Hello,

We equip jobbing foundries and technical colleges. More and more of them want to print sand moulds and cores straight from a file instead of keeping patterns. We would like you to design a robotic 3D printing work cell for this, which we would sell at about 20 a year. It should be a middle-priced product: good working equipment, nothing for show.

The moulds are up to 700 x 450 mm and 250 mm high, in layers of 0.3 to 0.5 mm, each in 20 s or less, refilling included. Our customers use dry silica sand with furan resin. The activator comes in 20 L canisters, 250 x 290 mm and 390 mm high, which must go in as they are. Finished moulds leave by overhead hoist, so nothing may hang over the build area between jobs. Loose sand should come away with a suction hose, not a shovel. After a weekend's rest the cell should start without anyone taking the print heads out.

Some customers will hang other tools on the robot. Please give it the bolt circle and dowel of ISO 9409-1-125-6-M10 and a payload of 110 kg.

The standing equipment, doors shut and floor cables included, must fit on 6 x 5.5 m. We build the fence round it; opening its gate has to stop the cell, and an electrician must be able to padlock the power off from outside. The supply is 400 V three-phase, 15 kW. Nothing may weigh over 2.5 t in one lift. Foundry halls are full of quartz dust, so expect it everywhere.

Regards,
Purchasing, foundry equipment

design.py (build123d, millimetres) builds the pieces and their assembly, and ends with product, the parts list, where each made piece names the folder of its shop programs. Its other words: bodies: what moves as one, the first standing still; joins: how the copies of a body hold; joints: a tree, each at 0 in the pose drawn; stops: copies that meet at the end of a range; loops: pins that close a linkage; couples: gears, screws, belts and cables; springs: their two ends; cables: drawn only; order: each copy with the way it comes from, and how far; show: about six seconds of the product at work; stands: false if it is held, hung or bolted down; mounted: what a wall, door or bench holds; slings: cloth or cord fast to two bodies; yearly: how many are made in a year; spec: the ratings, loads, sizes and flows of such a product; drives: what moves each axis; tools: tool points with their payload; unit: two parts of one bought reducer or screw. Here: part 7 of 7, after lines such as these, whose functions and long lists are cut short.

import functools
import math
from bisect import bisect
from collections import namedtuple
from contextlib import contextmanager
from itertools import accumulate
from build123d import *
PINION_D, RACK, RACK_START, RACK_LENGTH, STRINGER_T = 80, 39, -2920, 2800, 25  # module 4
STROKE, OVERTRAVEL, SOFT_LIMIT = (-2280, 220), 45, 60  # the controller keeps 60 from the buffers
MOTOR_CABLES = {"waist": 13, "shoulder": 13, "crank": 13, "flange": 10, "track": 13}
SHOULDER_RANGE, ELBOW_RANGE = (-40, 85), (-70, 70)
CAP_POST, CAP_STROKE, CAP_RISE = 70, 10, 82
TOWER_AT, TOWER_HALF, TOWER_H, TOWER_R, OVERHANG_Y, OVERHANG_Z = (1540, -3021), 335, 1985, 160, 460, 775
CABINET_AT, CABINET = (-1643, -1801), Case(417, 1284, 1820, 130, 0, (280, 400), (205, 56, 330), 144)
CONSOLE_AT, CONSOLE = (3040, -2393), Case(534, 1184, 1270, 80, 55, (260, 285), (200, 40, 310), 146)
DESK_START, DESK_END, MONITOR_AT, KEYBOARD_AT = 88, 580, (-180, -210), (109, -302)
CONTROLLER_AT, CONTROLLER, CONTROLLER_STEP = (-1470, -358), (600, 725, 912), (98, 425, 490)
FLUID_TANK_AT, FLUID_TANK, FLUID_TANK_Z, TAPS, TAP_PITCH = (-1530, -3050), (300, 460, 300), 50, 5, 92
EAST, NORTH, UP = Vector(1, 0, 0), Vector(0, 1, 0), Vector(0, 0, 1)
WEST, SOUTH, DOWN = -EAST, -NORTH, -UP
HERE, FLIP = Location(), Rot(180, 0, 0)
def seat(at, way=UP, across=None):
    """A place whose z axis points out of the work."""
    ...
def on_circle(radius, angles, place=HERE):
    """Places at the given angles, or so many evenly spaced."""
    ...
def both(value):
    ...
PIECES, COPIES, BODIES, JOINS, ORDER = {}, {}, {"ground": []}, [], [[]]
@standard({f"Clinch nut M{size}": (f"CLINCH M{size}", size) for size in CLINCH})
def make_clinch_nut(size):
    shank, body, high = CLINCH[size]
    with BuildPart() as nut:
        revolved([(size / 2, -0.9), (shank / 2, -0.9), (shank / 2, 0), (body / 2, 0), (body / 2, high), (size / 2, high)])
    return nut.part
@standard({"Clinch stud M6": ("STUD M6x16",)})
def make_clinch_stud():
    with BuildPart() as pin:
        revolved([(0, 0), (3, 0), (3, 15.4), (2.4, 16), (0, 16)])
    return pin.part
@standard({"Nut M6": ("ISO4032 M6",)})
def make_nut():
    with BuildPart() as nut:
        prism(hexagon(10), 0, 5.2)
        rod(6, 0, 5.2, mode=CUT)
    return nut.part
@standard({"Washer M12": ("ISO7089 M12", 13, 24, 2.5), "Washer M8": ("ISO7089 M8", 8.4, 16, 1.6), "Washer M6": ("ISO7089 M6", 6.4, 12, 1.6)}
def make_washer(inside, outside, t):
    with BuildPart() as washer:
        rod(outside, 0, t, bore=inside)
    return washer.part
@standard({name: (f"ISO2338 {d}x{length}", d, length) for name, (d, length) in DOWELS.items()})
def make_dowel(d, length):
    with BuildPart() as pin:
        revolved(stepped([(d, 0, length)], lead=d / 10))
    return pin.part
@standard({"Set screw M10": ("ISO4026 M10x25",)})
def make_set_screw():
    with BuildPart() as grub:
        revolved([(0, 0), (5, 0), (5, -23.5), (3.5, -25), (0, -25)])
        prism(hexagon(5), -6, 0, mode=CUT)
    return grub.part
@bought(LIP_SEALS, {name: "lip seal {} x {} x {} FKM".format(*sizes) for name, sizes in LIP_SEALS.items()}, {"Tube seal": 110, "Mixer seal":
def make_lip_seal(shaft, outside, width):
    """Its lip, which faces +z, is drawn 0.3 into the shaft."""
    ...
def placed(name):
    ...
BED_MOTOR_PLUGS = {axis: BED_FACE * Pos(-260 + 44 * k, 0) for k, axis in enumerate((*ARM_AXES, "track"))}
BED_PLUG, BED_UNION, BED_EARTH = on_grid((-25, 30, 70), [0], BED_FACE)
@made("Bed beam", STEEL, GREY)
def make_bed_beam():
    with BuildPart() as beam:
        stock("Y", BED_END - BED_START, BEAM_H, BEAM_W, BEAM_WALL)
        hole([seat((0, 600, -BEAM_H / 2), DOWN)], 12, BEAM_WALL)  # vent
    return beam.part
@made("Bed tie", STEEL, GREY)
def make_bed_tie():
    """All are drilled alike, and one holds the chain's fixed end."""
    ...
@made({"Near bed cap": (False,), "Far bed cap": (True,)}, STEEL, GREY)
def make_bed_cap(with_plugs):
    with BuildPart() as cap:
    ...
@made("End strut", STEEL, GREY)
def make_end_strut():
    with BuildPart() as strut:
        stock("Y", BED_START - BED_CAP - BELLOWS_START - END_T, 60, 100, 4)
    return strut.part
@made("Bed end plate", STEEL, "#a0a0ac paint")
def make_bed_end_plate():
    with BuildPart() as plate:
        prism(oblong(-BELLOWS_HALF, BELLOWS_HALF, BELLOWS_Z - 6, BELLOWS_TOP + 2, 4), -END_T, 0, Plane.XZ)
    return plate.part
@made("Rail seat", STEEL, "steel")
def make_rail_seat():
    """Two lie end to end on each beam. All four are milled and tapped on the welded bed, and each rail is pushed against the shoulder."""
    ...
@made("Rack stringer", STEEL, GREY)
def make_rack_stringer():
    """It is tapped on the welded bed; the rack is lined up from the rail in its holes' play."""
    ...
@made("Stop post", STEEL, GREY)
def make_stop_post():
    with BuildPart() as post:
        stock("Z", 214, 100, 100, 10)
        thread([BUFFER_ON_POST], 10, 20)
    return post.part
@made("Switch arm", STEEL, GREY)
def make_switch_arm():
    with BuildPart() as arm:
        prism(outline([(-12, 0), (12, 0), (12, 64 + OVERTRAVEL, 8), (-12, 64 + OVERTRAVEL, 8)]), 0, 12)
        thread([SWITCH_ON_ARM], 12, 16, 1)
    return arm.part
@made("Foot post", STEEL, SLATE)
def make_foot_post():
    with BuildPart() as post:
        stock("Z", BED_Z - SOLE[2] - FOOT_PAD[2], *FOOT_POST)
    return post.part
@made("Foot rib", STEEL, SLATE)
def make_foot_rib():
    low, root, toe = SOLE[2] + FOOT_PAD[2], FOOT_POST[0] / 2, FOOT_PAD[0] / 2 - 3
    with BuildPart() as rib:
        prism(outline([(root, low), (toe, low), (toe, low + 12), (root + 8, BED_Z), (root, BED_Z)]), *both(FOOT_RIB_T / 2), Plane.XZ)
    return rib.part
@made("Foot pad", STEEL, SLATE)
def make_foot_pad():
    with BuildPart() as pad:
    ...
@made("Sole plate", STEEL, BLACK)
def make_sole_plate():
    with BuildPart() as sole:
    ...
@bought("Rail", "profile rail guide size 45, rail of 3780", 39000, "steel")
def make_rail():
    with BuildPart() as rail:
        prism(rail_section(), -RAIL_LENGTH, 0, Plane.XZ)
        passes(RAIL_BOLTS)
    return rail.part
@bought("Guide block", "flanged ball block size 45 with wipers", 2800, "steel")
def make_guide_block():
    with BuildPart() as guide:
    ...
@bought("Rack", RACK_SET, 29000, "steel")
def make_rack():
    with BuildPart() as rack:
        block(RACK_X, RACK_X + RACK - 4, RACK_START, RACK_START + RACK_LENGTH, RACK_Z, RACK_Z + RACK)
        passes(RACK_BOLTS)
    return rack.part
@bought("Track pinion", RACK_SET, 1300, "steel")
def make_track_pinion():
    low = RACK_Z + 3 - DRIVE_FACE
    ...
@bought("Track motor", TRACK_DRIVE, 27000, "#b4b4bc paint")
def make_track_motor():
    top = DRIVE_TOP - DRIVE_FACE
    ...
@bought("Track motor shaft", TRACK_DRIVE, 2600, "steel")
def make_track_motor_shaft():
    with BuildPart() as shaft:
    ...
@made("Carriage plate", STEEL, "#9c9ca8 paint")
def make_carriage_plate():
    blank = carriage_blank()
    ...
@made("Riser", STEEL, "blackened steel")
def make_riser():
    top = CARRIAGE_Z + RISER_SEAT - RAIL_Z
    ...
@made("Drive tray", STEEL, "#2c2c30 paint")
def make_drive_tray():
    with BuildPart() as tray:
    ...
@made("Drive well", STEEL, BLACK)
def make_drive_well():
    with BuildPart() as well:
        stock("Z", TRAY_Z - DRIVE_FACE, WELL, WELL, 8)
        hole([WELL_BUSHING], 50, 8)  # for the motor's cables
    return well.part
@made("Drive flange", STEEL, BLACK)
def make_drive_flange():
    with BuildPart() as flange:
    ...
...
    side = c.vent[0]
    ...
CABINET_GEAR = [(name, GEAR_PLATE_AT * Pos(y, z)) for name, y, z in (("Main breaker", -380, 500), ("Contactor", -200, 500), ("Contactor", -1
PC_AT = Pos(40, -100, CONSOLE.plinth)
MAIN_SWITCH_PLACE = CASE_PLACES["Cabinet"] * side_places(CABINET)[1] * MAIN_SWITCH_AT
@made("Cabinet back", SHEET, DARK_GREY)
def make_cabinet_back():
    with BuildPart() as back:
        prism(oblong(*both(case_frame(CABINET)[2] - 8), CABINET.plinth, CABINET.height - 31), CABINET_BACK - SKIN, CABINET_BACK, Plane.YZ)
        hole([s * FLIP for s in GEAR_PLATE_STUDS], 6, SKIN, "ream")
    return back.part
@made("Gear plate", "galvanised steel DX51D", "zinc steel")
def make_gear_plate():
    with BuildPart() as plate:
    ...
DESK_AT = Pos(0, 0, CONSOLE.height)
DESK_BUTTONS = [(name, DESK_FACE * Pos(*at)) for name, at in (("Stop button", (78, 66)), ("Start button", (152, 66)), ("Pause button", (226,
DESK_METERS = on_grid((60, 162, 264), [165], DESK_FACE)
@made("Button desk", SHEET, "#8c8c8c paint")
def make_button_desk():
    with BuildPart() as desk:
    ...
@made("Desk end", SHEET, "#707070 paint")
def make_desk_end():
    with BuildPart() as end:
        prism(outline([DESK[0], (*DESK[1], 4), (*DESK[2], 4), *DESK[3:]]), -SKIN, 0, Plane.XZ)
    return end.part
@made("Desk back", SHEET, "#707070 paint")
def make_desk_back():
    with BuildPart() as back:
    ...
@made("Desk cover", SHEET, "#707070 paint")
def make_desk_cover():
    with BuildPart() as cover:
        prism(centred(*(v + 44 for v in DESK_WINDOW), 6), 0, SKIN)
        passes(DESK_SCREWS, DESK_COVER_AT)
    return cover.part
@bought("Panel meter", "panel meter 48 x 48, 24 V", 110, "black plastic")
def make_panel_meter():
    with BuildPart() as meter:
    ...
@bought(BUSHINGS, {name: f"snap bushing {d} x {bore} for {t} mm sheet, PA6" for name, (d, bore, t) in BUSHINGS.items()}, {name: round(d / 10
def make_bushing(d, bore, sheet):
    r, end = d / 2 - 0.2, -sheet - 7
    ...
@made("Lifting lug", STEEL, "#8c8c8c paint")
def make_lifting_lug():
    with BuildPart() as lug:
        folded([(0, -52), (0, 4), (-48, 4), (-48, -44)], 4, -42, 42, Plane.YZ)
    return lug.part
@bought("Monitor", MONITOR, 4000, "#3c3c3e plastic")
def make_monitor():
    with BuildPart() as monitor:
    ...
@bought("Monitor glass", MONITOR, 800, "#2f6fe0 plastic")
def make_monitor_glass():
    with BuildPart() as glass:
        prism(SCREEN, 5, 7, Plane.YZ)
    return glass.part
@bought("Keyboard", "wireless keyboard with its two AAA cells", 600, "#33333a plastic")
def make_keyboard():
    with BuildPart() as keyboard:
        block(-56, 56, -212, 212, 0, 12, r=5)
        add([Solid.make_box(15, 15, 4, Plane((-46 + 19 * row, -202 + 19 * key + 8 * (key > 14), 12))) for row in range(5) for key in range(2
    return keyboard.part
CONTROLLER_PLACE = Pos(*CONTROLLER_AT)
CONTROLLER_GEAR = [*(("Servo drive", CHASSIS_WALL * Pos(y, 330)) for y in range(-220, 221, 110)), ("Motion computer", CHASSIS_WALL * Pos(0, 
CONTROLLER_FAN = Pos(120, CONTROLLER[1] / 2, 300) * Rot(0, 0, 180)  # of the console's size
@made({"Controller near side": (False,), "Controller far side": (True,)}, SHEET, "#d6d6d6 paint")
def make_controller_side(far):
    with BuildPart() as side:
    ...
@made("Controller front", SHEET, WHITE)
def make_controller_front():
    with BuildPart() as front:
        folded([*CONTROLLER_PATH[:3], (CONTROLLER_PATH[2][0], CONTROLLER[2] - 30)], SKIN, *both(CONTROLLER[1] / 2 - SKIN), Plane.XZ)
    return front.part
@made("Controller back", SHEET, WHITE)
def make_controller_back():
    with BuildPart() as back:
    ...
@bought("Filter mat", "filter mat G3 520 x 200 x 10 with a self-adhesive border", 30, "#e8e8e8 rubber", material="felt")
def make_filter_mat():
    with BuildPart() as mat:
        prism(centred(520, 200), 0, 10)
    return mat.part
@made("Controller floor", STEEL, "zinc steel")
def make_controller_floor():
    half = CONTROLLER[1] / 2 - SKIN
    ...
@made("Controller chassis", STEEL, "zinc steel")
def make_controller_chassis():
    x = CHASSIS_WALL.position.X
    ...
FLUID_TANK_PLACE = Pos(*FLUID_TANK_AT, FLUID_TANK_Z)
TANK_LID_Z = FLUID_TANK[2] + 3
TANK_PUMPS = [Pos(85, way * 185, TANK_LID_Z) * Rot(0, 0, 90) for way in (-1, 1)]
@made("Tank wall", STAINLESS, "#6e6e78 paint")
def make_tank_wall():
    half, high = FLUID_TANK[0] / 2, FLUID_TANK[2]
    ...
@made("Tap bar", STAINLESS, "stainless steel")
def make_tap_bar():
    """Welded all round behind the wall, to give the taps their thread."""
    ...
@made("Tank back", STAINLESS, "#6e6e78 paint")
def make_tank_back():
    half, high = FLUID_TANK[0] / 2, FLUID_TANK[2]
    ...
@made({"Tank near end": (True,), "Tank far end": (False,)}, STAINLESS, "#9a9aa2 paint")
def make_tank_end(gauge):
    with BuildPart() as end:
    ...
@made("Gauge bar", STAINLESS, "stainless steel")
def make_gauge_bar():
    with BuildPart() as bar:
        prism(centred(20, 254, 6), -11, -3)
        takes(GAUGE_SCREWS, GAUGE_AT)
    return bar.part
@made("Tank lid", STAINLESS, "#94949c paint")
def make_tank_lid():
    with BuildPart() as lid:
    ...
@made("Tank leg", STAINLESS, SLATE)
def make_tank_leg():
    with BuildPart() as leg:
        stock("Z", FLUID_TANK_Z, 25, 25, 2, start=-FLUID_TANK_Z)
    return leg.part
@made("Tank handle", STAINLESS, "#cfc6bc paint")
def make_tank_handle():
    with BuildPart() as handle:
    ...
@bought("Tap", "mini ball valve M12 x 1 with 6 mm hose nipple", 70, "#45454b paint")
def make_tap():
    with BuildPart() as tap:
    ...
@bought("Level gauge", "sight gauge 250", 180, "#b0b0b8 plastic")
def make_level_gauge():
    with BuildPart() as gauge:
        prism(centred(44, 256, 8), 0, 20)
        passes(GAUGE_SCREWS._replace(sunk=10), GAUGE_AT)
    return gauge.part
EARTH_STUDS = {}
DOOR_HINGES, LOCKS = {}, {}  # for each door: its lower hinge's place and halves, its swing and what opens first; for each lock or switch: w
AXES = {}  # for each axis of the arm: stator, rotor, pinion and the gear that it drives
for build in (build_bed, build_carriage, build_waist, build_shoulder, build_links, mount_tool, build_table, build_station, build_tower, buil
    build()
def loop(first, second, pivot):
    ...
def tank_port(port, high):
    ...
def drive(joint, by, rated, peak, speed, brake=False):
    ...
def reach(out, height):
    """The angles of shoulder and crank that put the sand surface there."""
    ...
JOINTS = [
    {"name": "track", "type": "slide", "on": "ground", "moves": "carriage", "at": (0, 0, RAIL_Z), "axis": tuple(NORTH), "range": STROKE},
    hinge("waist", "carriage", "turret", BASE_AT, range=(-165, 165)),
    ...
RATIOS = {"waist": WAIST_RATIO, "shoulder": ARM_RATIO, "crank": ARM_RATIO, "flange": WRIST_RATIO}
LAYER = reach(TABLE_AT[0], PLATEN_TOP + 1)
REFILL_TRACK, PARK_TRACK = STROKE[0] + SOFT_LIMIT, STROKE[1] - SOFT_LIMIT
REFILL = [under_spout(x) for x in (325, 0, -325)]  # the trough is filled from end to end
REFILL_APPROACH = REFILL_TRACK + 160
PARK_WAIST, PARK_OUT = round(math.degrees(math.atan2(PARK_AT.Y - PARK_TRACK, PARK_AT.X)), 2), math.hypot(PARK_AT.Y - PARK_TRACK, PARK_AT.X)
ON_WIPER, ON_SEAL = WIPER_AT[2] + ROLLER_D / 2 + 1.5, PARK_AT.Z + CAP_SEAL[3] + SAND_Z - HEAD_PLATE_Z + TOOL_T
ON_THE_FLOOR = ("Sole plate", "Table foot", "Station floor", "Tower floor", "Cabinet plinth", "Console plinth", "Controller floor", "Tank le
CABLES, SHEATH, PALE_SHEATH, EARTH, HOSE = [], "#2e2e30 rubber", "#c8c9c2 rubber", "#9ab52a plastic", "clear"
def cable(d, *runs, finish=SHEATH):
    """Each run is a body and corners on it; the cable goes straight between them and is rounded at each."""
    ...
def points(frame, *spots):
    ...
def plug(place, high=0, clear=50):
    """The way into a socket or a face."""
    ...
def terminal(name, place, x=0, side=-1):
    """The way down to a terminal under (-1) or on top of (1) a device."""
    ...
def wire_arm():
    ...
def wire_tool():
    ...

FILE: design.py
def wire_cell():
    cabinet, console = CASE_PLACES["Cabinet"], CASE_PLACES["Console"]
    breaker, first, second, supply, inverter, relay, plc, rail, branches, fuses, controls, safe_supply, safe_fuses, relays = [functools.partial(terminal, name, cabinet * place) for name, place in CABINET_GEAR]

    def link(d, start, end, *between):
        cable(d, ("ground", *start[::-1], *between, *end))

    def in_front(start, end):
        return [Vector(CABINET_AT[0] + 20, lead[0].Y, lead[0].Z) for lead in (start, end)]

    def main_switch(side):
        _, h, depth = MAIN_SWITCH_BODY
        return points(MAIN_SWITCH_PLACE, (0, side * (h / 2 + 90), -0.7 * depth), (0, side * h / 2, -0.7 * depth))

    # The mains come in at the foot of the main switch, and go from its top to the main breaker; all else leaves the breaker's top.
    behind_main = ((14, main_switch(1), breaker(-0.2)), (8, breaker(0.3, 1), controls(0, 1)), (8, controls(0.3), rail(-0.05, 1)), (8, controls(-0.3), supply(0, 1)), (8, supply(), fuses(0, 1)), (6, fuses(-0.3), plc(0.3)), (6, fuses(0), relay(-0.3, 1)), (6, fuses(0.3), rail(0.3, 1)))
    behind_contactors = ((14, breaker(0, 1), first(0, 1)), (14, first(), second()), (14, second(0.2, 1), branches(-0.3, 1)), (14, branches(-0.3), rail(-0.3, 1)), (8, branches(), inverter(0, 1)), (8, inverter(), rail(0.45, 1)), (8, branches(0.15), safe_supply(0, 1)), (8, safe_supply(), safe_fuses(0, 1)), (6, safe_fuses(0.3), rail(0.38, 1)), (8, safe_fuses(-0.3), relays(0.3, 1)), (8, branches(0.35), relays(-0.3, 1)), (12, relays(), rail(0.2, 1)))
    signals = ((5, relay(0, 1), first(-0.3)), (5, relay(0.3, 1), second(0.3)), (6, relay(), rail(-0.15, 1)), (9, plc(), rail(0.1, 1)), (7, plc(0.15), relays(0, 1)), (5, plc(0.3, 1), inverter(-0.3)))
    for d, start, end in (*behind_main, *behind_contactors, *signals):
        link(d, start, end, *in_front(start, end))
    for case, source in (("Cabinet", rail(0)), ("Console", terminal("Console PC", console * PC_AT, -0.3))):
        for fan in (CASE_PLACES[case] * side * vent_at(CASES[case]) for side in side_places(CASES[case])):
            across = points(console, (-150, -400, 330), (-150, 0.7 * (fan.position.Y - CONSOLE_AT[1]), 330))[: 1 + (fan.position.Y > CONSOLE_AT[1])] if case == "Console" else []
            link(5, source, plug(fan * FLIP, 60), *across)

    def out_of_cabinet(k):
        x = -60 + 14 * (k - 2)
        return [*rail(0.1 + 0.08 * k)[::-1], *points(cabinet, (x, 380, 230), (x, 380, CABINET.plinth - 20), (x, 480, 62), (x, CABINET.width / 2 + 20, 56), (x, CABINET.width / 2 + 160, 12))]

    def round_controller(k):
        return points(CONTROLLER_PLACE, (-440 - 20 * k, -420, 12), (-440 - 20 * k, 400, 12), (-300, 520 + 20 * k, 12))

    def into_controller(x, z=110):
        return points(CONTROLLER_PLACE, (x, CONTROLLER[1] / 2 + 120, z), (x, CONTROLLER[1] / 2 - 120, z))

    def under_bed(k, y):
        return [*round_controller(k), (-1000, 200 + 20 * k, 12), (-300 + 20 * k, 120, 12), (-120 + 20 * k, -100, 12), (-100 + 20 * k, y, 12)]

    *drives, computer = [functools.partial(terminal, name, CONTROLLER_PLACE * place) for name, place in CONTROLLER_GEAR]
    cable(6, ("ground", *points(cabinet, (-60, 355, 250)), *rail(-0.45)), finish=EARTH)  # the mains' earth core
    cable(20, ("ground", *main_switch(-1)[::-1], *points(cabinet, (0, 530, 640), (-60, 355, 330), (-60, 355, 100), (-130, 345, 62), (-240, 340, 56), (-420, 340, 12))))  # mains
    cable(18, ("ground", *out_of_cabinet(0), *round_controller(0), *into_controller(0), *drives[-1](0.3)))
    for feeding, fed in zip(drives[1:], drives):
        link(10, feeding(-0.25, 1), fed(0.25, 1))
    link(6, computer(), drives[0](-0.25, 1))
    link(5, drives[-1](-0.25, 1), plug(CONTROLLER_PLACE * CONTROLLER_FAN * vent_at(CONSOLE) * FLIP, 60))
    def to_bed(k, socket, high):
        x = socket.position.X
        return [(-1300, 240 + 16 * k, 8), (-700, 330 + 16 * k, 8), (-330 + 30 * k, 640, 8), (x, 1090, 8), (x, 1220, 130), *plug(socket, high, 90)]

    ring = [place.position for place in on_circle(21, 6)]
    for k, (axis, own) in enumerate(zip(BED_MOTOR_PLUGS, drives)):  # each motor has its own drive and its own cable
        cable(MOTOR_CABLES[axis], ("ground", *own()[::-1], *into_controller(ring[k].X, 110 + ring[k].Y)[::-1], *to_bed(k, BED_MOTOR_PLUGS[axis], PLUGS["Motor socket"][2])))
    signal_way = to_bed(5, BED_PLUG, PLUGS["Bed socket"][2])
    cable(8, ("ground", *drives[-1](-0.15)[::-1], *into_controller(ring[5].X, 110 + ring[5].Y)[::-1], *signal_way))  # the track's encoder pulses, and RS-485
    cable(12, ("ground", *out_of_cabinet(4), *round_controller(4), *signal_way[1:]))  # both 24 V rails, Ethernet and the overtravel switches

    to_console = points(console, (-520, 320, 12), (-290, 320, 38), (-200, 330, 38), (-60, 380, 36), (-60, 380, CONSOLE.plinth + 60), (-60, 340, 260))
    cable(14, ("ground", *out_of_cabinet(1), *under_bed(1, -900), (500, -1100, 12), (2100, -1150, 12), *to_console, *terminal("Console PC", console * PC_AT, 0, 1)))
    pc = functools.partial(terminal, "Console PC", console * PC_AT, side=1)
    cable(7, ("ground", *pc(-0.3)[::-1], *points(console, (-120, 150, 700), (-232, -170, 1150), (-232, -170, CONSOLE.height + 60)), *plug(console * DESK_AT * Pos(*MONITOR_AT) * seat((-30, 0, 150), WEST), 0, 22)))
    backs = (*((place, 42) for _, place in DESK_BUTTONS), *((place, 60) for place in DESK_METERS))
    poles = [(place * Pos(x, 0), depth) for place, depth in backs for x in both(5)] + [(backs[0][0] * Pos(0, y), 42) for y in both(5)]  # the stop button has two channels
    for k, (place, depth) in enumerate(poles):
        x, y, _ = (Pos(-170, 330) * Rot(0, 0, 15 * k) * Pos(9, 0)).position
        cable(2, ("ground", *points(console, (-60, 340, 260), (x, y, 1100), (x, y, CONSOLE.height - 20), (x, y, CONSOLE.height + 22)), *plug(console * place * FLIP, depth, 14)))

    into_tower = points(TOWER, (-200, 560, 12), (-200, TOWER_HALF + 30, 56), (-200, TOWER_HALF - 50, 70), (-190, 200, 300), (-190, 200, SHELF_TOP + 44))
    cable(16, ("ground", *out_of_cabinet(2), *under_bed(2, -1000), (500, -1150, 12), (1100, -1250, 12), *into_tower))
    for d, way in ((9, points(TOWER * MIXER_AT, (200, 120, 72), (200, 60, 72))), (5, terminal("Dosing pump", TOWER * DOSING_PUMP_AT, 0, 1)), (4, points(TOWER * VALVE_AT, (-110, 0, 70), (-52, 0, 70))), (8, [*points(TOWER, (-240, 150, 1200)), *plug(TOWER * LOADER_LEAD * Pos(0, 0, TOWER_H + 3) * FLIP, 0, 90)])):
        cable(d, ("ground", into_tower[-1], *way))
    cable(4, ("ground", *plug(TOWER * LANCE_AT * Pos(6, 0), 30)[::-1], *points(TOWER, (-120, 60, 560)), into_tower[-2]))
    cable(6, ("ground", *plug(TOWER * LANCE_AT * Pos(-4, 0), 30)[::-1], *points(TOWER, (-60, -40, 560), (-180, 200, 640), (-180, 200, SHELF_TOP + 34)), *terminal("Dosing pump", TOWER * DOSING_PUMP_AT, 0.3, 1)), finish=HOSE)
    cable(6, ("ground", *terminal("Dosing pump", TOWER * DOSING_PUMP_AT, -0.3, 1)[::-1], *plug(TOWER * ACTIVATOR_PORT, NIPPLE)), finish=HOSE)

    into_station = points(STATION_PLACE, (-740, 380, 12), (-600, 340, 56), (-600, 220, 70), (-480, 40, 400), (-480, 40, DRIP_Z + 60))
    cable(12, ("ground", *out_of_cabinet(3), *round_controller(3), (-1000, 280, 12), (-100, 480, 12), (200, 1150, 12), *into_station))
    for name, place in STATION_PUMPS.items():
        (w, _, d), k = DEVICES[name][0], name == "Rinse pump"

        def port(y, z):
            beside = [(-490, -60, DRIP_Z + z * d), (-595, -65, DRIP_Z + z * d)] * k
            return [*points(STATION_PLACE, *beside), *plug(STATION_PLACE * place * seat((w / 2, y, z * d), EAST), 0, 24)]

        cable(5, ("ground", into_station[-1], *port(0, 0.65)))
        can = points(STATION_PLACE * CANISTERS[k], (0, 70, 20 if k else 340), (0, 70, 440))
        cable(6, ("ground", *can, *points(STATION_PLACE, (-472, 32 + 16 * k, 500), (-472, 32 + 16 * k, DRIP_Z + 52)), *port(-20, 0.45)), finish=HOSE)
        end = points(STATION_PLACE * WIPER_PLACE, (-380, 75, 20), (-380, 44, 20), (-380, 44, -40)) if k else [*points(STATION_PLACE, (-400, 188, DRIP_Z + 27)), *plug(STATION_PLACE * CAP_SUCTION, NIPPLE, 36)]
        cable(6, ("ground", *port(20, 0.25)[::-1]), ("ground" if k else "cap", *end), finish=HOSE)
    cable(6, ("ground", *points(STATION_PLACE * TRAY_DRAIN, (0, 0, NIPPLE)), *points(STATION_PLACE * CANISTERS[0], (0, 90, 340))), finish=HOSE)
    cable(5, ("ground", into_station[-1], *plug(STATION_PLACE * WIPER_PLACE * WIPER_MOTOR_AT * seat((0, 21, 80), NORTH), 0, 25)))

    for k, pump in enumerate(FLUID_TANK_PLACE * place for place in TANK_PUMPS):
        behind = [*points(pump, (0, 0, 62), (0, 20, 85), (0, 240, 40)), *points(FLUID_TANK_PLACE, (-185, 200 + 10 * k, 100), (-190, 300, 6 - FLUID_TANK_Z)), *points(cabinet, (-70 - 12 * k, -740, 8), (-60, -600, 58), (-60, 200, 60), (-60, 360 + 12 * k, 110), (-60, 350, 240))]
        cable(4, ("ground", *behind, *rail(-0.2 - 0.05 * k)), finish=PALE_SHEATH)
        cable(6, ("ground", *points(FLUID_TANK_PLACE, (85, 135 * (2 * k - 1), 20), (85, 135 * (2 * k - 1), TANK_LID_Z + 20)), *points(pump, (35 * (1 - 2 * k), 0, 36))), finish=HOSE)
        way = 2 * k - 1  # the first pump feeds the tool; the second keeps the binder moving in the tank
        if k:
            onward = points(FLUID_TANK_PLACE, (40, 240, TANK_LID_Z + 40), (40, 135, TANK_LID_Z + 40), (40, 135, 200))
        else:
            onward = [*points(FLUID_TANK_PLACE, (120, -280, 4 - FLUID_TANK_Z), (300, -280, 4 - FLUID_TANK_Z)), (-300, -2500, 4), (-220, 600, 4), (BED_UNION.position.X, 1100, 4), (BED_UNION.position.X, 1170, 130), *plug(BED_UNION, UNION_H)]
        cable(6, ("ground", *points(pump, (35 * way, 0, 36), (85 * way, 0, 36)), *onward), finish=HOSE)

    def stud_of(name):
        body, place = EARTH_STUDS[name]
        return body, *plug(place, 14, 30)

    def bond(name, *runs):
        body, *way = stud_of(name)
        cable(4, (body, *way[::-1]), *runs, finish=EARTH)

    bond("Cabinet", ("ground", *rail(-0.38)))
    bond("Console", ("ground", to_console[-1]))
    bond("tower door", ("ground", *points(TOWER, (-100, 260, 130))), stud_of("tower"))
    for door in (name for name in DOOR_HINGES if name != "tower door"):
        case = door.split()[0].capitalize()
        x, y, _ = (CASE_PLACES[case].inverse() * EARTH_STUDS[door][1]).position
        bond(door, ("ground", *points(CASE_PLACES[case], (0.6 * x, 0.85 * y, CASES[case].plinth + 160), (0.6 * x, 420, CASES[case].plinth + 60))), stud_of(case))
    bond("controller", ("ground", *drives[-1](-0.35)))
    bond("controller hood", stud_of("controller"))
    bond("bed", ("ground", *plug(BED_MOTOR_PLUGS["track"], PLUGS["Motor socket"][2], 40)))
    bond("tower", ("ground", into_tower[2]))
    for name in ("tower shell", "tower front"):
        bond(name, stud_of("tower"))
    bond("station", ("ground", into_station[2]))


wire_arm()
wire_tool()
wire_cell()

if __name__ == "__main__":
    assembly = Compound(children=[
        *placed("Clinch nut M4"),  # Clinch nut M4
        *placed("Clinch nut M5"),  # Clinch nut M5
        *placed("Clinch nut M6"),  # Clinch nut M6
        *placed("Clinch stud M6"),  # Clinch stud M6
        *placed("Nut M6"),  # Nut M6
        *placed("Washer M12"),  # Washer M12
        *placed("Washer M8"),  # Washer M8
        *placed("Washer M6"),  # Washer M6
        *placed("Base dowel"),  # Base dowel
        *placed("Tool dowel"),  # Tool dowel
        *placed("Large dowel"),  # Large dowel
        *placed("Small dowel"),  # Small dowel
        *placed("Set screw M10"),  # Set screw M10
        *placed("Tube seal"),  # Tube seal
        *placed("Mixer seal"),  # Mixer seal
        *placed("Bed beam"),  # Bed beam
        *placed("Bed tie"),  # Bed tie
        *placed("Near bed cap"),  # Near bed cap
        *placed("Far bed cap"),  # Far bed cap
        *placed("End strut"),  # End strut
        *placed("Bed end plate"),  # Bed end plate
        *placed("Rail seat"),  # Rail seat
        *placed("Rack stringer"),  # Rack stringer
        *placed("Stop post"),  # Stop post
        *placed("Switch arm"),  # Switch arm
        *placed("Foot post"),  # Foot post
        *placed("Foot rib"),  # Foot rib
        *placed("Foot pad"),  # Foot pad
        *placed("Sole plate"),  # Sole plate
        *placed("Rail"),  # Rail
        *placed("Guide block"),  # Guide block
        *placed("Rack"),  # Rack
        *placed("Track pinion"),  # Track pinion
        *placed("Track motor"),  # Track motor
        *placed("Track motor shaft"),  # Track motor shaft
        *placed("Carriage plate"),  # Carriage plate
        *placed("Riser"),  # Riser
        *placed("Drive tray"),  # Drive tray
        *placed("Drive well"),  # Drive well
        *placed("Drive flange"),  # Drive flange
        *placed("Adapter disc"),  # Adapter disc
        *placed("Carriage skirt"),  # Carriage skirt
        *placed("Carriage end plate"),  # Carriage end plate
        *placed("Bellows hood"),  # Bellows hood
        *placed("Near bellows"),  # Near bellows
        *placed("Far bellows"),  # Far bellows
        *placed("Chain trough"),  # Chain trough
        *placed("Chain spacer"),  # Chain spacer
        *placed("Chain lower run"),  # Chain lower run
        *placed("Chain upper run"),  # Chain upper run
        *placed("Overtravel switch"),  # Overtravel switch
        *placed("Level switch"),  # Level switch
        *placed("Hose union"),  # Hose union
        *placed("Bed socket"),  # Bed socket
        *placed("Motor socket"),  # Motor socket
        *placed("Base"),  # Base
        *placed("Stop pin"),  # Stop pin
        *placed("Stop sleeve"),  # Stop sleeve
        *placed("Connector box"),  # Connector box
        *placed("Turret"),  # Turret
        *placed("Reducer cover"),  # Reducer cover
        *placed("Grease plug"),  # Grease plug
        *placed("Cover seal"),  # Cover seal
        *placed("Lower arm"),  # Lower arm
        *placed("Arm hatch"),  # Arm hatch
        *placed("Arm buffer"),  # Arm buffer
        *placed("Track buffer"),  # Track buffer
        *placed("Crank"),  # Crank
        *placed("Upper arm"),  # Upper arm
        *placed("Drive rod"),  # Drive rod
        *placed("Rear rod"),  # Rear rod
        *placed("Upper rod"),  # Upper rod
        *placed("Elbow link"),  # Elbow link
        *placed("Wrist"),  # Wrist
        *placed("Rod bearing inner ring"),  # Rod bearing inner ring
        *placed("Rod bearing outer ring"),  # Rod bearing outer ring
        *placed("Drive bearing inner ring"),  # Drive bearing inner ring
        *placed("Drive bearing outer ring"),  # Drive bearing outer ring
        *placed("Elbow bearing inner ring"),  # Elbow bearing inner ring
        *placed("Elbow bearing outer ring"),  # Elbow bearing outer ring
        *placed("Rod pin"),  # Rod pin
        *placed("Drive pin"),  # Drive pin
        *placed("Drive bush"),  # Drive bush
        *placed("Elbow shim"),  # Elbow shim
        *placed("Bush shim"),  # Bush shim
        *placed("Rod spacer"),  # Rod spacer
        *placed("Elbow spacer"),  # Elbow spacer
        *placed("Elbow washer"),  # Elbow washer
        *placed("Drive washer"),  # Drive washer
        *placed("Pilot ring"),  # Pilot ring
        *placed("Elbow sleeve"),  # Elbow sleeve
        *placed("Wrist sleeve"),  # Wrist sleeve
        *placed("Rod cap"),  # Rod cap
        *placed("Elbow cap"),  # Elbow cap
        *placed("Elbow pin"),  # Elbow pin
        *placed("Elbow bush"),  # Elbow bush
        *placed("Wrist pin"),  # Wrist pin
        *placed("Wrist bush"),  # Wrist bush
        *placed("Tool flange"),  # Tool flange
        *placed("Cable tube"),  # Cable tube
        *placed("Harness bracket"),  # Harness bracket
        *placed("Harness clamp"),  # Harness clamp
        *placed("Harness grommet"),  # Harness grommet
        *placed("Large front shield"),  # Large front shield
        *placed("Small front shield"),  # Small front shield
        *placed("Large motor housing"),  # Large motor housing
        *placed("Small motor housing"),  # Small motor housing
        *placed("Large rear shield"),  # Large rear shield
        *placed("Small rear shield"),  # Small rear shield
        *placed("Large motor hood"),  # Large motor hood
        *placed("Small motor hood"),  # Small motor hood
        *placed("Socket nut"),  # Socket nut
        *placed("Harness nut"),  # Harness nut
        *placed("Union nut"),  # Union nut
        *placed("Earth lug"),  # Earth lug
        *placed("Large motor shaft"),  # Large motor shaft
        *placed("Small motor shaft"),  # Small motor shaft
        *placed("Large stator"),  # Large stator
        *placed("Small stator"),  # Small stator
        *placed("Large magnet rotor"),  # Large magnet rotor
        *placed("Small magnet rotor"),  # Small magnet rotor
        *placed("Large brake"),  # Large brake
        *placed("Small brake"),  # Small brake
        *placed("Large brake disc"),  # Large brake disc
        *placed("Small brake disc"),  # Small brake disc
        *placed("Large resolver"),  # Large resolver
        *placed("Small resolver"),  # Small resolver
        *placed("Resolver rotor"),  # Resolver rotor
        *placed("Large shaft seal"),  # Large shaft seal
        *placed("Small shaft seal"),  # Small shaft seal
        *placed("Large front bearing inner ring"),  # Large front bearing inner ring
        *placed("Large front bearing outer ring"),  # Large front bearing outer ring
        *placed("Large rear bearing inner ring"),  # Large rear bearing inner ring
        *placed("Large rear bearing outer ring"),  # Large rear bearing outer ring
        *placed("Small front bearing inner ring"),  # Small front bearing inner ring
        *placed("Small front bearing outer ring"),  # Small front bearing outer ring
        *placed("Small rear bearing inner ring"),  # Small rear bearing inner ring
        *placed("Small rear bearing outer ring"),  # Small rear bearing outer ring
        *placed("Waist reducer case"),  # Waist reducer case
        *placed("Arm reducer case"),  # Arm reducer case
        *placed("Wrist reducer case"),  # Wrist reducer case
        *placed("Waist reducer carrier"),  # Waist reducer carrier
        *placed("Arm reducer carrier"),  # Arm reducer carrier
        *placed("Wrist reducer carrier"),  # Wrist reducer carrier
        *placed("Waist cycloid disc"),  # Waist cycloid disc
        *placed("Arm cycloid disc"),  # Arm cycloid disc
        *placed("Wrist cycloid disc"),  # Wrist cycloid disc
        *placed("Waist crank gear"),  # Waist crank gear
        *placed("Arm crank gear"),  # Arm crank gear
        *placed("Wrist crank gear"),  # Wrist crank gear
        *placed("Waist main bearing"),  # Waist main bearing
        *placed("Arm main bearing"),  # Arm main bearing
        *placed("Wrist main bearing"),  # Wrist main bearing
        *placed("Waist output seal"),  # Waist output seal
        *placed("Arm output seal"),  # Arm output seal
        *placed("Wrist output seal"),  # Wrist output seal
        *placed("Waist input pinion"),  # Waist input pinion
        *placed("Arm input pinion"),  # Arm input pinion
        *placed("Wrist input pinion"),  # Wrist input pinion
        *placed("Waist centre gear"),  # Waist centre gear
        *placed("Resolver board"),  # Resolver board
        *placed("Head board"),  # Head board
        *placed("Standoff"),  # Standoff
        *placed("Connector panel"),  # Connector panel
        *placed("Brake release button"),  # Brake release button
        *placed("Stop button"),  # Stop button
        *placed("Start button"),  # Start button
        *placed("Pause button"),  # Pause button
        *placed("Reset button"),  # Reset button
        *placed("Power button"),  # Power button
        *placed("Selector"),  # Selector
        *placed("Tool adapter"),  # Tool adapter
        *placed("Tool lid"),  # Tool lid
        *placed("Left tool end"),  # Left tool end
        *placed("Right tool end"),  # Right tool end
        *placed("Head plate"),  # Head plate
        *placed("Print head"),  # Print head
        *placed("Head seal"),  # Head seal
        *placed("Tool socket plate"),  # Tool socket plate
        *placed("Tool rim"),  # Tool rim
        *placed("Vent grommet"),  # Vent grommet
        *placed("Vent filter"),  # Vent filter
        *placed("Front grommet"),  # Front grommet
        *placed("Header tank"),  # Header tank
        *placed("Header tank boss"),  # Header tank boss
        *placed("Header dome"),  # Header dome
        *placed("Header dome lid"),  # Header dome lid
        *placed("Binder level switch"),  # Binder level switch
        *placed("Feed valve"),  # Feed valve
        *placed("Hose nipple"),  # Hose nipple
        *placed("Header tank end"),  # Header tank end
        *placed("Tool front"),  # Tool front
        *placed("Tool back"),  # Tool back
        *placed("Hanger"),  # Hanger
        *placed("Hanger lug"),  # Hanger lug
        *placed("Drive side plate"),  # Drive side plate
        *placed("Idle side plate"),  # Idle side plate
        *placed("Tie rod"),  # Tie rod
        *placed("Rod collar"),  # Rod collar
        *placed("Trough wall"),  # Trough wall
        *placed("Trough beam"),  # Trough beam
        *placed("Scraper bar"),  # Scraper bar
        *placed("Sand trough"),  # Sand trough
        *placed("Slot lip"),  # Slot lip
        *placed("Rotor wiper"),  # Rotor wiper
        *placed("End felt"),  # End felt
        *placed("V-ring"),  # V-ring
        *placed("Blade bar"),  # Blade bar
        *placed("Roller blade"),  # Roller blade
        *placed("Blade clamp"),  # Blade clamp
        *placed("Trough ledge"),  # Trough ledge
        *placed("Metering rotor"),  # Metering rotor
        *placed("Spreader roller"),  # Spreader roller
        *placed("Wiper roller"),  # Wiper roller
        *placed("Rotor gearmotor"),  # Rotor gearmotor
        *placed("Roller gearmotor"),  # Roller gearmotor
        *placed("Rotor gearmotor output"),  # Rotor gearmotor output
        *placed("Roller gearmotor output"),  # Roller gearmotor output
        *placed("Drive guard"),  # Drive guard
        *placed("Home flag"),  # Home flag
        *placed("Vibrator"),  # Vibrator
        *placed("Roll bearing inner ring"),  # Roll bearing inner ring
        *placed("Roll bearing outer ring"),  # Roll bearing outer ring
        *placed("Table foot"),  # Table foot
        *placed("Table leg"),  # Table leg
        *placed("Table cross beam"),  # Table cross beam
        *placed("Table bearer"),  # Table bearer
        *placed("Jack pad"),  # Jack pad
        *placed("Jack screw"),  # Jack screw
        *placed("Table deck"),  # Table deck
        *placed("Build plate"),  # Build plate
        *placed("Side trough"),  # Side trough
        *placed("Trough back"),  # Trough back
        *placed("Trough end"),  # Trough end
        *placed("Hopper front"),  # Hopper front
        *placed("Hopper back"),  # Hopper back
        *placed("Hopper floor"),  # Hopper floor
        *placed("Hopper outlet"),  # Hopper outlet
        *placed("Purge pump"),  # Purge pump
        *placed("Rinse pump"),  # Rinse pump
        *placed("Dosing pump"),  # Dosing pump
        *placed("Binder pump"),  # Binder pump
        *placed("Main breaker"),  # Main breaker
        *placed("Vacuum regulator"),  # Vacuum regulator
        *placed("Binder filter"),  # Binder filter
        *placed("Branch breakers"),  # Branch breakers
        *placed("Control breakers"),  # Control breakers
        *placed("Fuse block"),  # Fuse block
        *placed("Relay block"),  # Relay block
        *placed("Data switch"),  # Data switch
        *placed("Contactor"),  # Contactor
        *placed("Safety relay"),  # Safety relay
        *placed("Power supply"),  # Power supply
        *placed("PLC"),  # PLC
        *placed("Mixer inverter"),  # Mixer inverter
        *placed("Terminal rail"),  # Terminal rail
        *placed("Console PC"),  # Console PC
        *placed("Servo drive"),  # Servo drive
        *placed("Motion computer"),  # Motion computer
        *placed("Station shell"),  # Station shell
        *placed("Station back"),  # Station back
        *placed("Station floor"),  # Station floor
        *placed("Station end"),  # Station end
        *placed("Drip tray"),  # Drip tray
        *placed("Cap pan"),  # Cap pan
        *placed("Cap seal"),  # Cap seal
        *placed("Tray collar"),  # Tray collar
        *placed("Cap post"),  # Cap post
        *placed("Cap guide"),  # Cap guide
        *placed("Cap spring"),  # Cap spring
        *placed("Wiper sleeve"),  # Wiper sleeve
        *placed("Wiper trough"),  # Wiper trough
        *placed("Wiper dam"),  # Wiper dam
        *placed("Wiper drive cheek"),  # Wiper drive cheek
        *placed("Wiper idle cheek"),  # Wiper idle cheek
        *placed("Tower side"),  # Tower side
        *placed("Tower back"),  # Tower back
        *placed("Tower front"),  # Tower front
        *placed("Tower door"),  # Tower door
        *placed("Tower floor"),  # Tower floor
        *placed("Tower front post"),  # Tower front post
        *placed("Tower rear post"),  # Tower rear post
        *placed("Tower shelf"),  # Tower shelf
        *placed("Tower top"),  # Tower top
        *placed("Hopper ring"),  # Hopper ring
        *placed("Hopper drum"),  # Hopper drum
        *placed("Hopper cone"),  # Hopper cone
        *placed("Hopper neck"),  # Hopper neck
        *placed("Neck sleeve"),  # Neck sleeve
        *placed("Lid seal"),  # Lid seal
        *placed("Sand valve"),  # Sand valve
        *placed("Sand loader"),  # Sand loader
        *placed("Mixer barrel"),  # Mixer barrel
        *placed("Mixer inlet"),  # Mixer inlet
        *placed("Orifice plate"),  # Orifice plate
        *placed("Mixer saddle"),  # Mixer saddle
        *placed("Mixer end flange"),  # Mixer end flange
        *placed("Mixer collar"),  # Mixer collar
        *placed("Spout wall"),  # Spout wall
        *placed("Sand spout"),  # Sand spout
        *placed("Mixer cap"),  # Mixer cap
        *placed("Mixer flange"),  # Mixer flange
        *placed("Mixer gearmotor"),  # Mixer gearmotor
        *placed("Mixer gearmotor output"),  # Mixer gearmotor output
        *placed("Mixer shaft"),  # Mixer shaft
        *placed("Mixer paddle"),  # Mixer paddle
        *placed("Canister"),  # Canister
        *placed("Suction lance"),  # Suction lance
        *placed("Cabinet plinth"),  # Cabinet plinth
        *placed("Console plinth"),  # Console plinth
        *placed("Cabinet side"),  # Cabinet side
        *placed("Console side"),  # Console side
        *placed("Cabinet switch side"),  # Cabinet switch side
        *placed("Main switch"),  # Main switch
        *placed("Main switch handle"),  # Main switch handle
        *placed("Cabinet roof"),  # Cabinet roof
        *placed("Console roof"),  # Console roof
        *placed("Cabinet left door"),  # Cabinet left door
        *placed("Cabinet right door"),  # Cabinet right door
        *placed("Console left door"),  # Console left door
        *placed("Console right door"),  # Console right door
        *placed("Roof plug"),  # Roof plug
        *placed("Door strip"),  # Door strip
        *placed("Cabinet door strip"),  # Cabinet door strip
        *placed("Door gasket"),  # Door gasket
        *placed("Cabinet post"),  # Cabinet post
        *placed("Console post"),  # Console post
        *placed("Post hanger"),  # Post hanger
        *placed("Post foot"),  # Post foot
        *placed("Hinge frame half"),  # Hinge frame half
        *placed("Hinge door half"),  # Hinge door half
        *placed("Door handle"),  # Door handle
        *placed("Lock spindle"),  # Lock spindle
        *placed("Door cam"),  # Door cam
        *placed("Earth stud"),  # Earth stud
        *placed("Cabinet filter fan"),  # Cabinet filter fan
        *placed("Console filter fan"),  # Console filter fan
        *placed("Cabinet back"),  # Cabinet back
        *placed("Gear plate"),  # Gear plate
        *placed("Button desk"),  # Button desk
        *placed("Desk end"),  # Desk end
        *placed("Desk back"),  # Desk back
        *placed("Desk cover"),  # Desk cover
        *placed("Panel meter"),  # Panel meter
        *placed("Lid bushing"),  # Lid bushing
        *placed("Sheet bushing"),  # Sheet bushing
        *placed("Well bushing"),  # Well bushing
        *placed("Plinth bushing"),  # Plinth bushing
        *placed("Lifting lug"),  # Lifting lug
        *placed("Monitor"),  # Monitor
        *placed("Monitor glass"),  # Monitor glass
        *placed("Keyboard"),  # Keyboard
        *placed("Controller near side"),  # Controller near side
        *placed("Controller far side"),  # Controller far side
        *placed("Controller front"),  # Controller front
        *placed("Controller back"),  # Controller back
        *placed("Filter mat"),  # Filter mat
        *placed("Controller floor"),  # Controller floor
        *placed("Controller chassis"),  # Controller chassis
        *placed("Tank wall"),  # Tank wall
        *placed("Tap bar"),  # Tap bar
        *placed("Tank back"),  # Tank back
        *placed("Tank near end"),  # Tank near end
        *placed("Tank far end"),  # Tank far end
        *placed("Gauge bar"),  # Gauge bar
        *placed("Tank lid"),  # Tank lid
        *placed("Tank leg"),  # Tank leg
        *placed("Tank handle"),  # Tank handle
        *placed("Tap"),  # Tap
        *placed("Level gauge"),  # Level gauge
        *placed("Hex bolt M20x40"),  # Hex bolt M20x40
        *placed("Cap screw M12x35"),  # Cap screw M12x35
        *placed("Cap screw M8x45"),  # Cap screw M8x45
        *placed("Button screw M5x12"),  # Button screw M5x12
        *placed("Cap screw M10x35"),  # Cap screw M10x35
        *placed("Cap screw M12x110"),  # Cap screw M12x110
        *placed("Cap screw M6x90"),  # Cap screw M6x90
        *placed("Cap screw M8x20"),  # Cap screw M8x20
        *placed("Button screw M6x12"),  # Button screw M6x12
        *placed("Cap screw M20x70"),  # Cap screw M20x70
        *placed("Cap screw M3x8"),  # Cap screw M3x8
        *placed("Cap screw M12x60"),  # Cap screw M12x60
        *placed("Cap screw M16x70"),  # Cap screw M16x70
        *placed("Cap screw M6x35"),  # Cap screw M6x35
        *placed("Cap screw M4x12"),  # Cap screw M4x12
        *placed("Cap screw M6x60"),  # Cap screw M6x60
        *placed("Cap screw M6x40"),  # Cap screw M6x40
        *placed("Cap screw M10x220"),  # Cap screw M10x220
        *placed("Cap screw M4x80"),  # Cap screw M4x80
        *placed("Cap screw M10x50"),  # Cap screw M10x50
        *placed("Cap screw M16x130"),  # Cap screw M16x130
        *placed("Cap screw M8x25"),  # Cap screw M8x25
        *placed("Cap screw M6x20"),  # Cap screw M6x20
        *placed("Cap screw M4x30"),  # Cap screw M4x30
        *placed("Cap screw M4x45"),  # Cap screw M4x45
        *placed("Cap screw M6x140"),  # Cap screw M6x140
        *placed("Cap screw M16x40"),  # Cap screw M16x40
        *placed("Cap screw M10x25"),  # Cap screw M10x25
        *placed("Button screw M4x10"),  # Button screw M4x10
        *placed("Cap screw M5x20"),  # Cap screw M5x20
    ])

product = {
    "name": "Robotic sand printing cell",
    "yearly": 20,

    # Sheet that is too large to tumble has its cut edges brushed round while it is flat, and its seams dressed before coating
    "pieces": PIECES,
    "bodies": BODIES,
    # Screws on what moves or shakes are set with thread-locker, and the faces round each grease room with sealant
    "joins": JOINS,
    "order": ORDER[0],
    "joints": JOINTS,
    "loops": [loop("drive rod", "upper arm", LEVER_PIVOT), loop("rear rod", "elbow link", LINK_REAR_PIVOT), loop("upper rod", "wrist", HORN_PIVOT)],
    "couples": [
        {"follows": "track pinion", "drive": "track", "ratio": -360 / (math.pi * PINION_D), "between": ["Track pinion-1", "Rack-1"], "unit": True},
        *({"follows": f"{axis} rotor", "drive": axis, "ratio": -ratio, "between": list(AXES[axis][2:]), "unit": True} for axis, ratio in RATIOS.items()),
    ],
    "stops": [
        *({"joint": "track", "at": end, "between": ["Drive well-1", f"Track buffer-{k + 1}"]} for k, end in enumerate(STROKE)),
        *({"joint": "shoulder", "at": end, "between": ["Lower arm-1", f"Arm buffer-{k + 1}"]} for k, end in enumerate(SHOULDER_RANGE)),
        *({"joint": "elbow", "at": end, "between": ["Drive rod-1", "Arm buffer-3"]} for end in ELBOW_RANGE),
        {"joint": "cap", "at": -CAP_STROKE, "between": ["Cap pan-1", "Cap post-1"]},
        {"joint": "cap", "at": 0, "between": ["Cap pan-1", "Cap guide-1"]},
    ],
    "springs": [{"copy": f"Cap spring-{k + 1}", "from": ["ground", tuple((STATION_PLACE * guide).position)], "to": ["cap", tuple((STATION_PLACE * guide * Pos(0, 0, CAP_SPRING["fitted_length"])).position)]} for k, guide in enumerate(CAP_GUIDES)],
    "slings": [[f"{name}-1", "ground", "carriage"] for name in BELLOWS],
    # With the tool and 110 kg more, weight asks up to 3,000 N m of the shoulder and 2,300 of the crank, over the elbow's whole range.
    "drives": [
        drive("track", ["Track motor-1", "Track motor shaft-1"], 2400, 7000, 500, True),
        drive("waist", AXES["waist"], 3100, 7800, 145, True),
        drive("shoulder", AXES["shoulder"], 3600, 9000, 110, True),
        drive("crank", AXES["crank"], 3600, 9000, 120, True),
        drive("flange", AXES["flange"], 230, 580, 400, True),
        drive("metering rotor", AXES["metering rotor"], 6, 12, 360),
        drive("spreader roller", AXES["spreader roller"], 2, 4, 1200),
        drive("wiper", AXES["wiper"], 2, 4, 1200),
        drive("mixer", AXES["mixer"], 18, 40, 1680),
    ],
    "tools": [{"on": "Tool flange-1", "at": tuple(FLANGE_AT.position), "payload_kg": 110}],
    # Electrics
    # Mains, 400 V 40 A > main switch, worked and padlocked from outside the cabinet > main breaker. Behind them, and live while they are on:
    #   230 V, 10 A: console PC, monitor and the five filter fans.
    #   4 A > first power supply, 24 V 40 A > first fuse block: PLC, safety relay, motion computer, brakes, the base's board (6 A) and the tool's heads and logic (10 A).
    # Behind the two contactors in series, and dead once the safety relay drops them:
    #   400 V, 25 A: five servo drives (18 A rated, 55 A peak). 400 V, 4 A: mixer inverter. 230 V, 10 A > relay block: sand loader.
    #   4 A > second power supply, 24 V 40 A > second fuse block: the tool's three motors (16 A), and > relay block: wiper motor, sand valve and the five pumps.
    # The PLC switches the relay block's eight relays and starts the inverter. It reads the activator's float switch, by the tower's cable, and starts no layer on an empty canister.
    # Each servo motor: its own drive, by its own hybrid cable (3 x 4 mm2 and earth, a brake pair and three resolver pairs), with a 60 A socket at the bed,
    #   and on the arm another at the connector panel and at the motor, whose rear shield takes the earth core. The drive switches the brake, and a 33 V suppressor on the resolver board empties its coil.
    # What an axis gives back as it stops or sinks goes into its drive's braking resistor
    # Resolvers: the resolver board in the connector box excites them, buffers their signals and keeps the turn counts on its cell; each of the four buttons there frees one brake.
    # Head board: eight print heads (0.5 A each, on a 1.1 A fuse), feed valve, vacuum regulator and two level switches; from its second inlet rotor motor (2.5 A),
    #   roller motor (2 A) and vibrator (0.4 A). It counts the track drive's encoder pulses (RS-422, 16 to a dot) in a timer, whose output fires the heads.
    # The harness ends in a keyed plug on the tool's lid, and the binder hose in a self-sealing coupling beside it.
    # Print data: PC > harness > data switch in the tool > each head, by Ethernet. PC, PLC and motion computer: Ethernet. Both boards and the regulator: RS-485.
    # Stop button, both overtravel switches and the gate of the site's fence: two channels of the safety relay, which drops the contactors and the drives' torque.
    # Desk buttons, selectors and meters: PLC inputs and outputs, by the desk cable.
    # Earth: a stud on the bed and on every case, hood and door; the arm's links by the earth cores of the motor cables.
    # A cable that carries several circuits forks where they part
    "cables": CABLES,
    "show": [
        {"move": {"track": -350, **LAYER}, "seconds": 0.7},
        {"move": {"track": -1400, "metering rotor": -540, "spreader roller": 1800}, "seconds": 1.2, "steady": True},
        {"move": {"track": REFILL_APPROACH, **reach(TOWER_AT[0], 900)}, "seconds": 0.5},
        {"move": REFILL[0], "seconds": 0.4},
        {"move": {"track": REFILL_TRACK}, "seconds": 0.2},
        *({"move": {**pose, "mixer": 540 * k}, "seconds": 0.35, "steady": True} for k, pose in enumerate(REFILL[1:], 1)),
        {"move": {"track": REFILL_APPROACH}, "seconds": 0.2},
        {"move": reach(TOWER_AT[0], 1250), "seconds": 0.4},
        {"move": {"track": PARK_TRACK - 380, "waist": PARK_WAIST, "flange": 180 - PARK_WAIST, **reach(PARK_OUT, 850)}, "seconds": 1},
        {"move": reach(PARK_OUT, ON_WIPER), "seconds": 0.25},
        {"move": {"track": PARK_TRACK, "wiper": 720}, "seconds": 0.6},
        {"move": reach(PARK_OUT, ON_SEAL), "seconds": 0.2},
        {"move": {"cap": -4, **reach(PARK_OUT, ON_SEAL - 6)}, "seconds": 0.2},
    ],
    "stands": False,
    # All are anchored to the floor but the binder tank, which stands by its weight
    "mounted": [f"{name}-{k + 1}" for name in ON_THE_FLOOR for k in range(len(COPIES[name]["places"]))],
    "spec": {
        "grams": 4000000,
        "volts": 400,
        "watts": 15000,
        # The binder's way from the feed valve through the header tank to each head's hose, at the pressure of priming
        "flows": [{"of": "furan resin", "bar": 0.5, "bore": 3, "in": tank_port(TANK_FEED, 52), "out": tank_port(outlet, NIPPLE - 2)} for outlet in TANK_OUTLETS],
    },
}
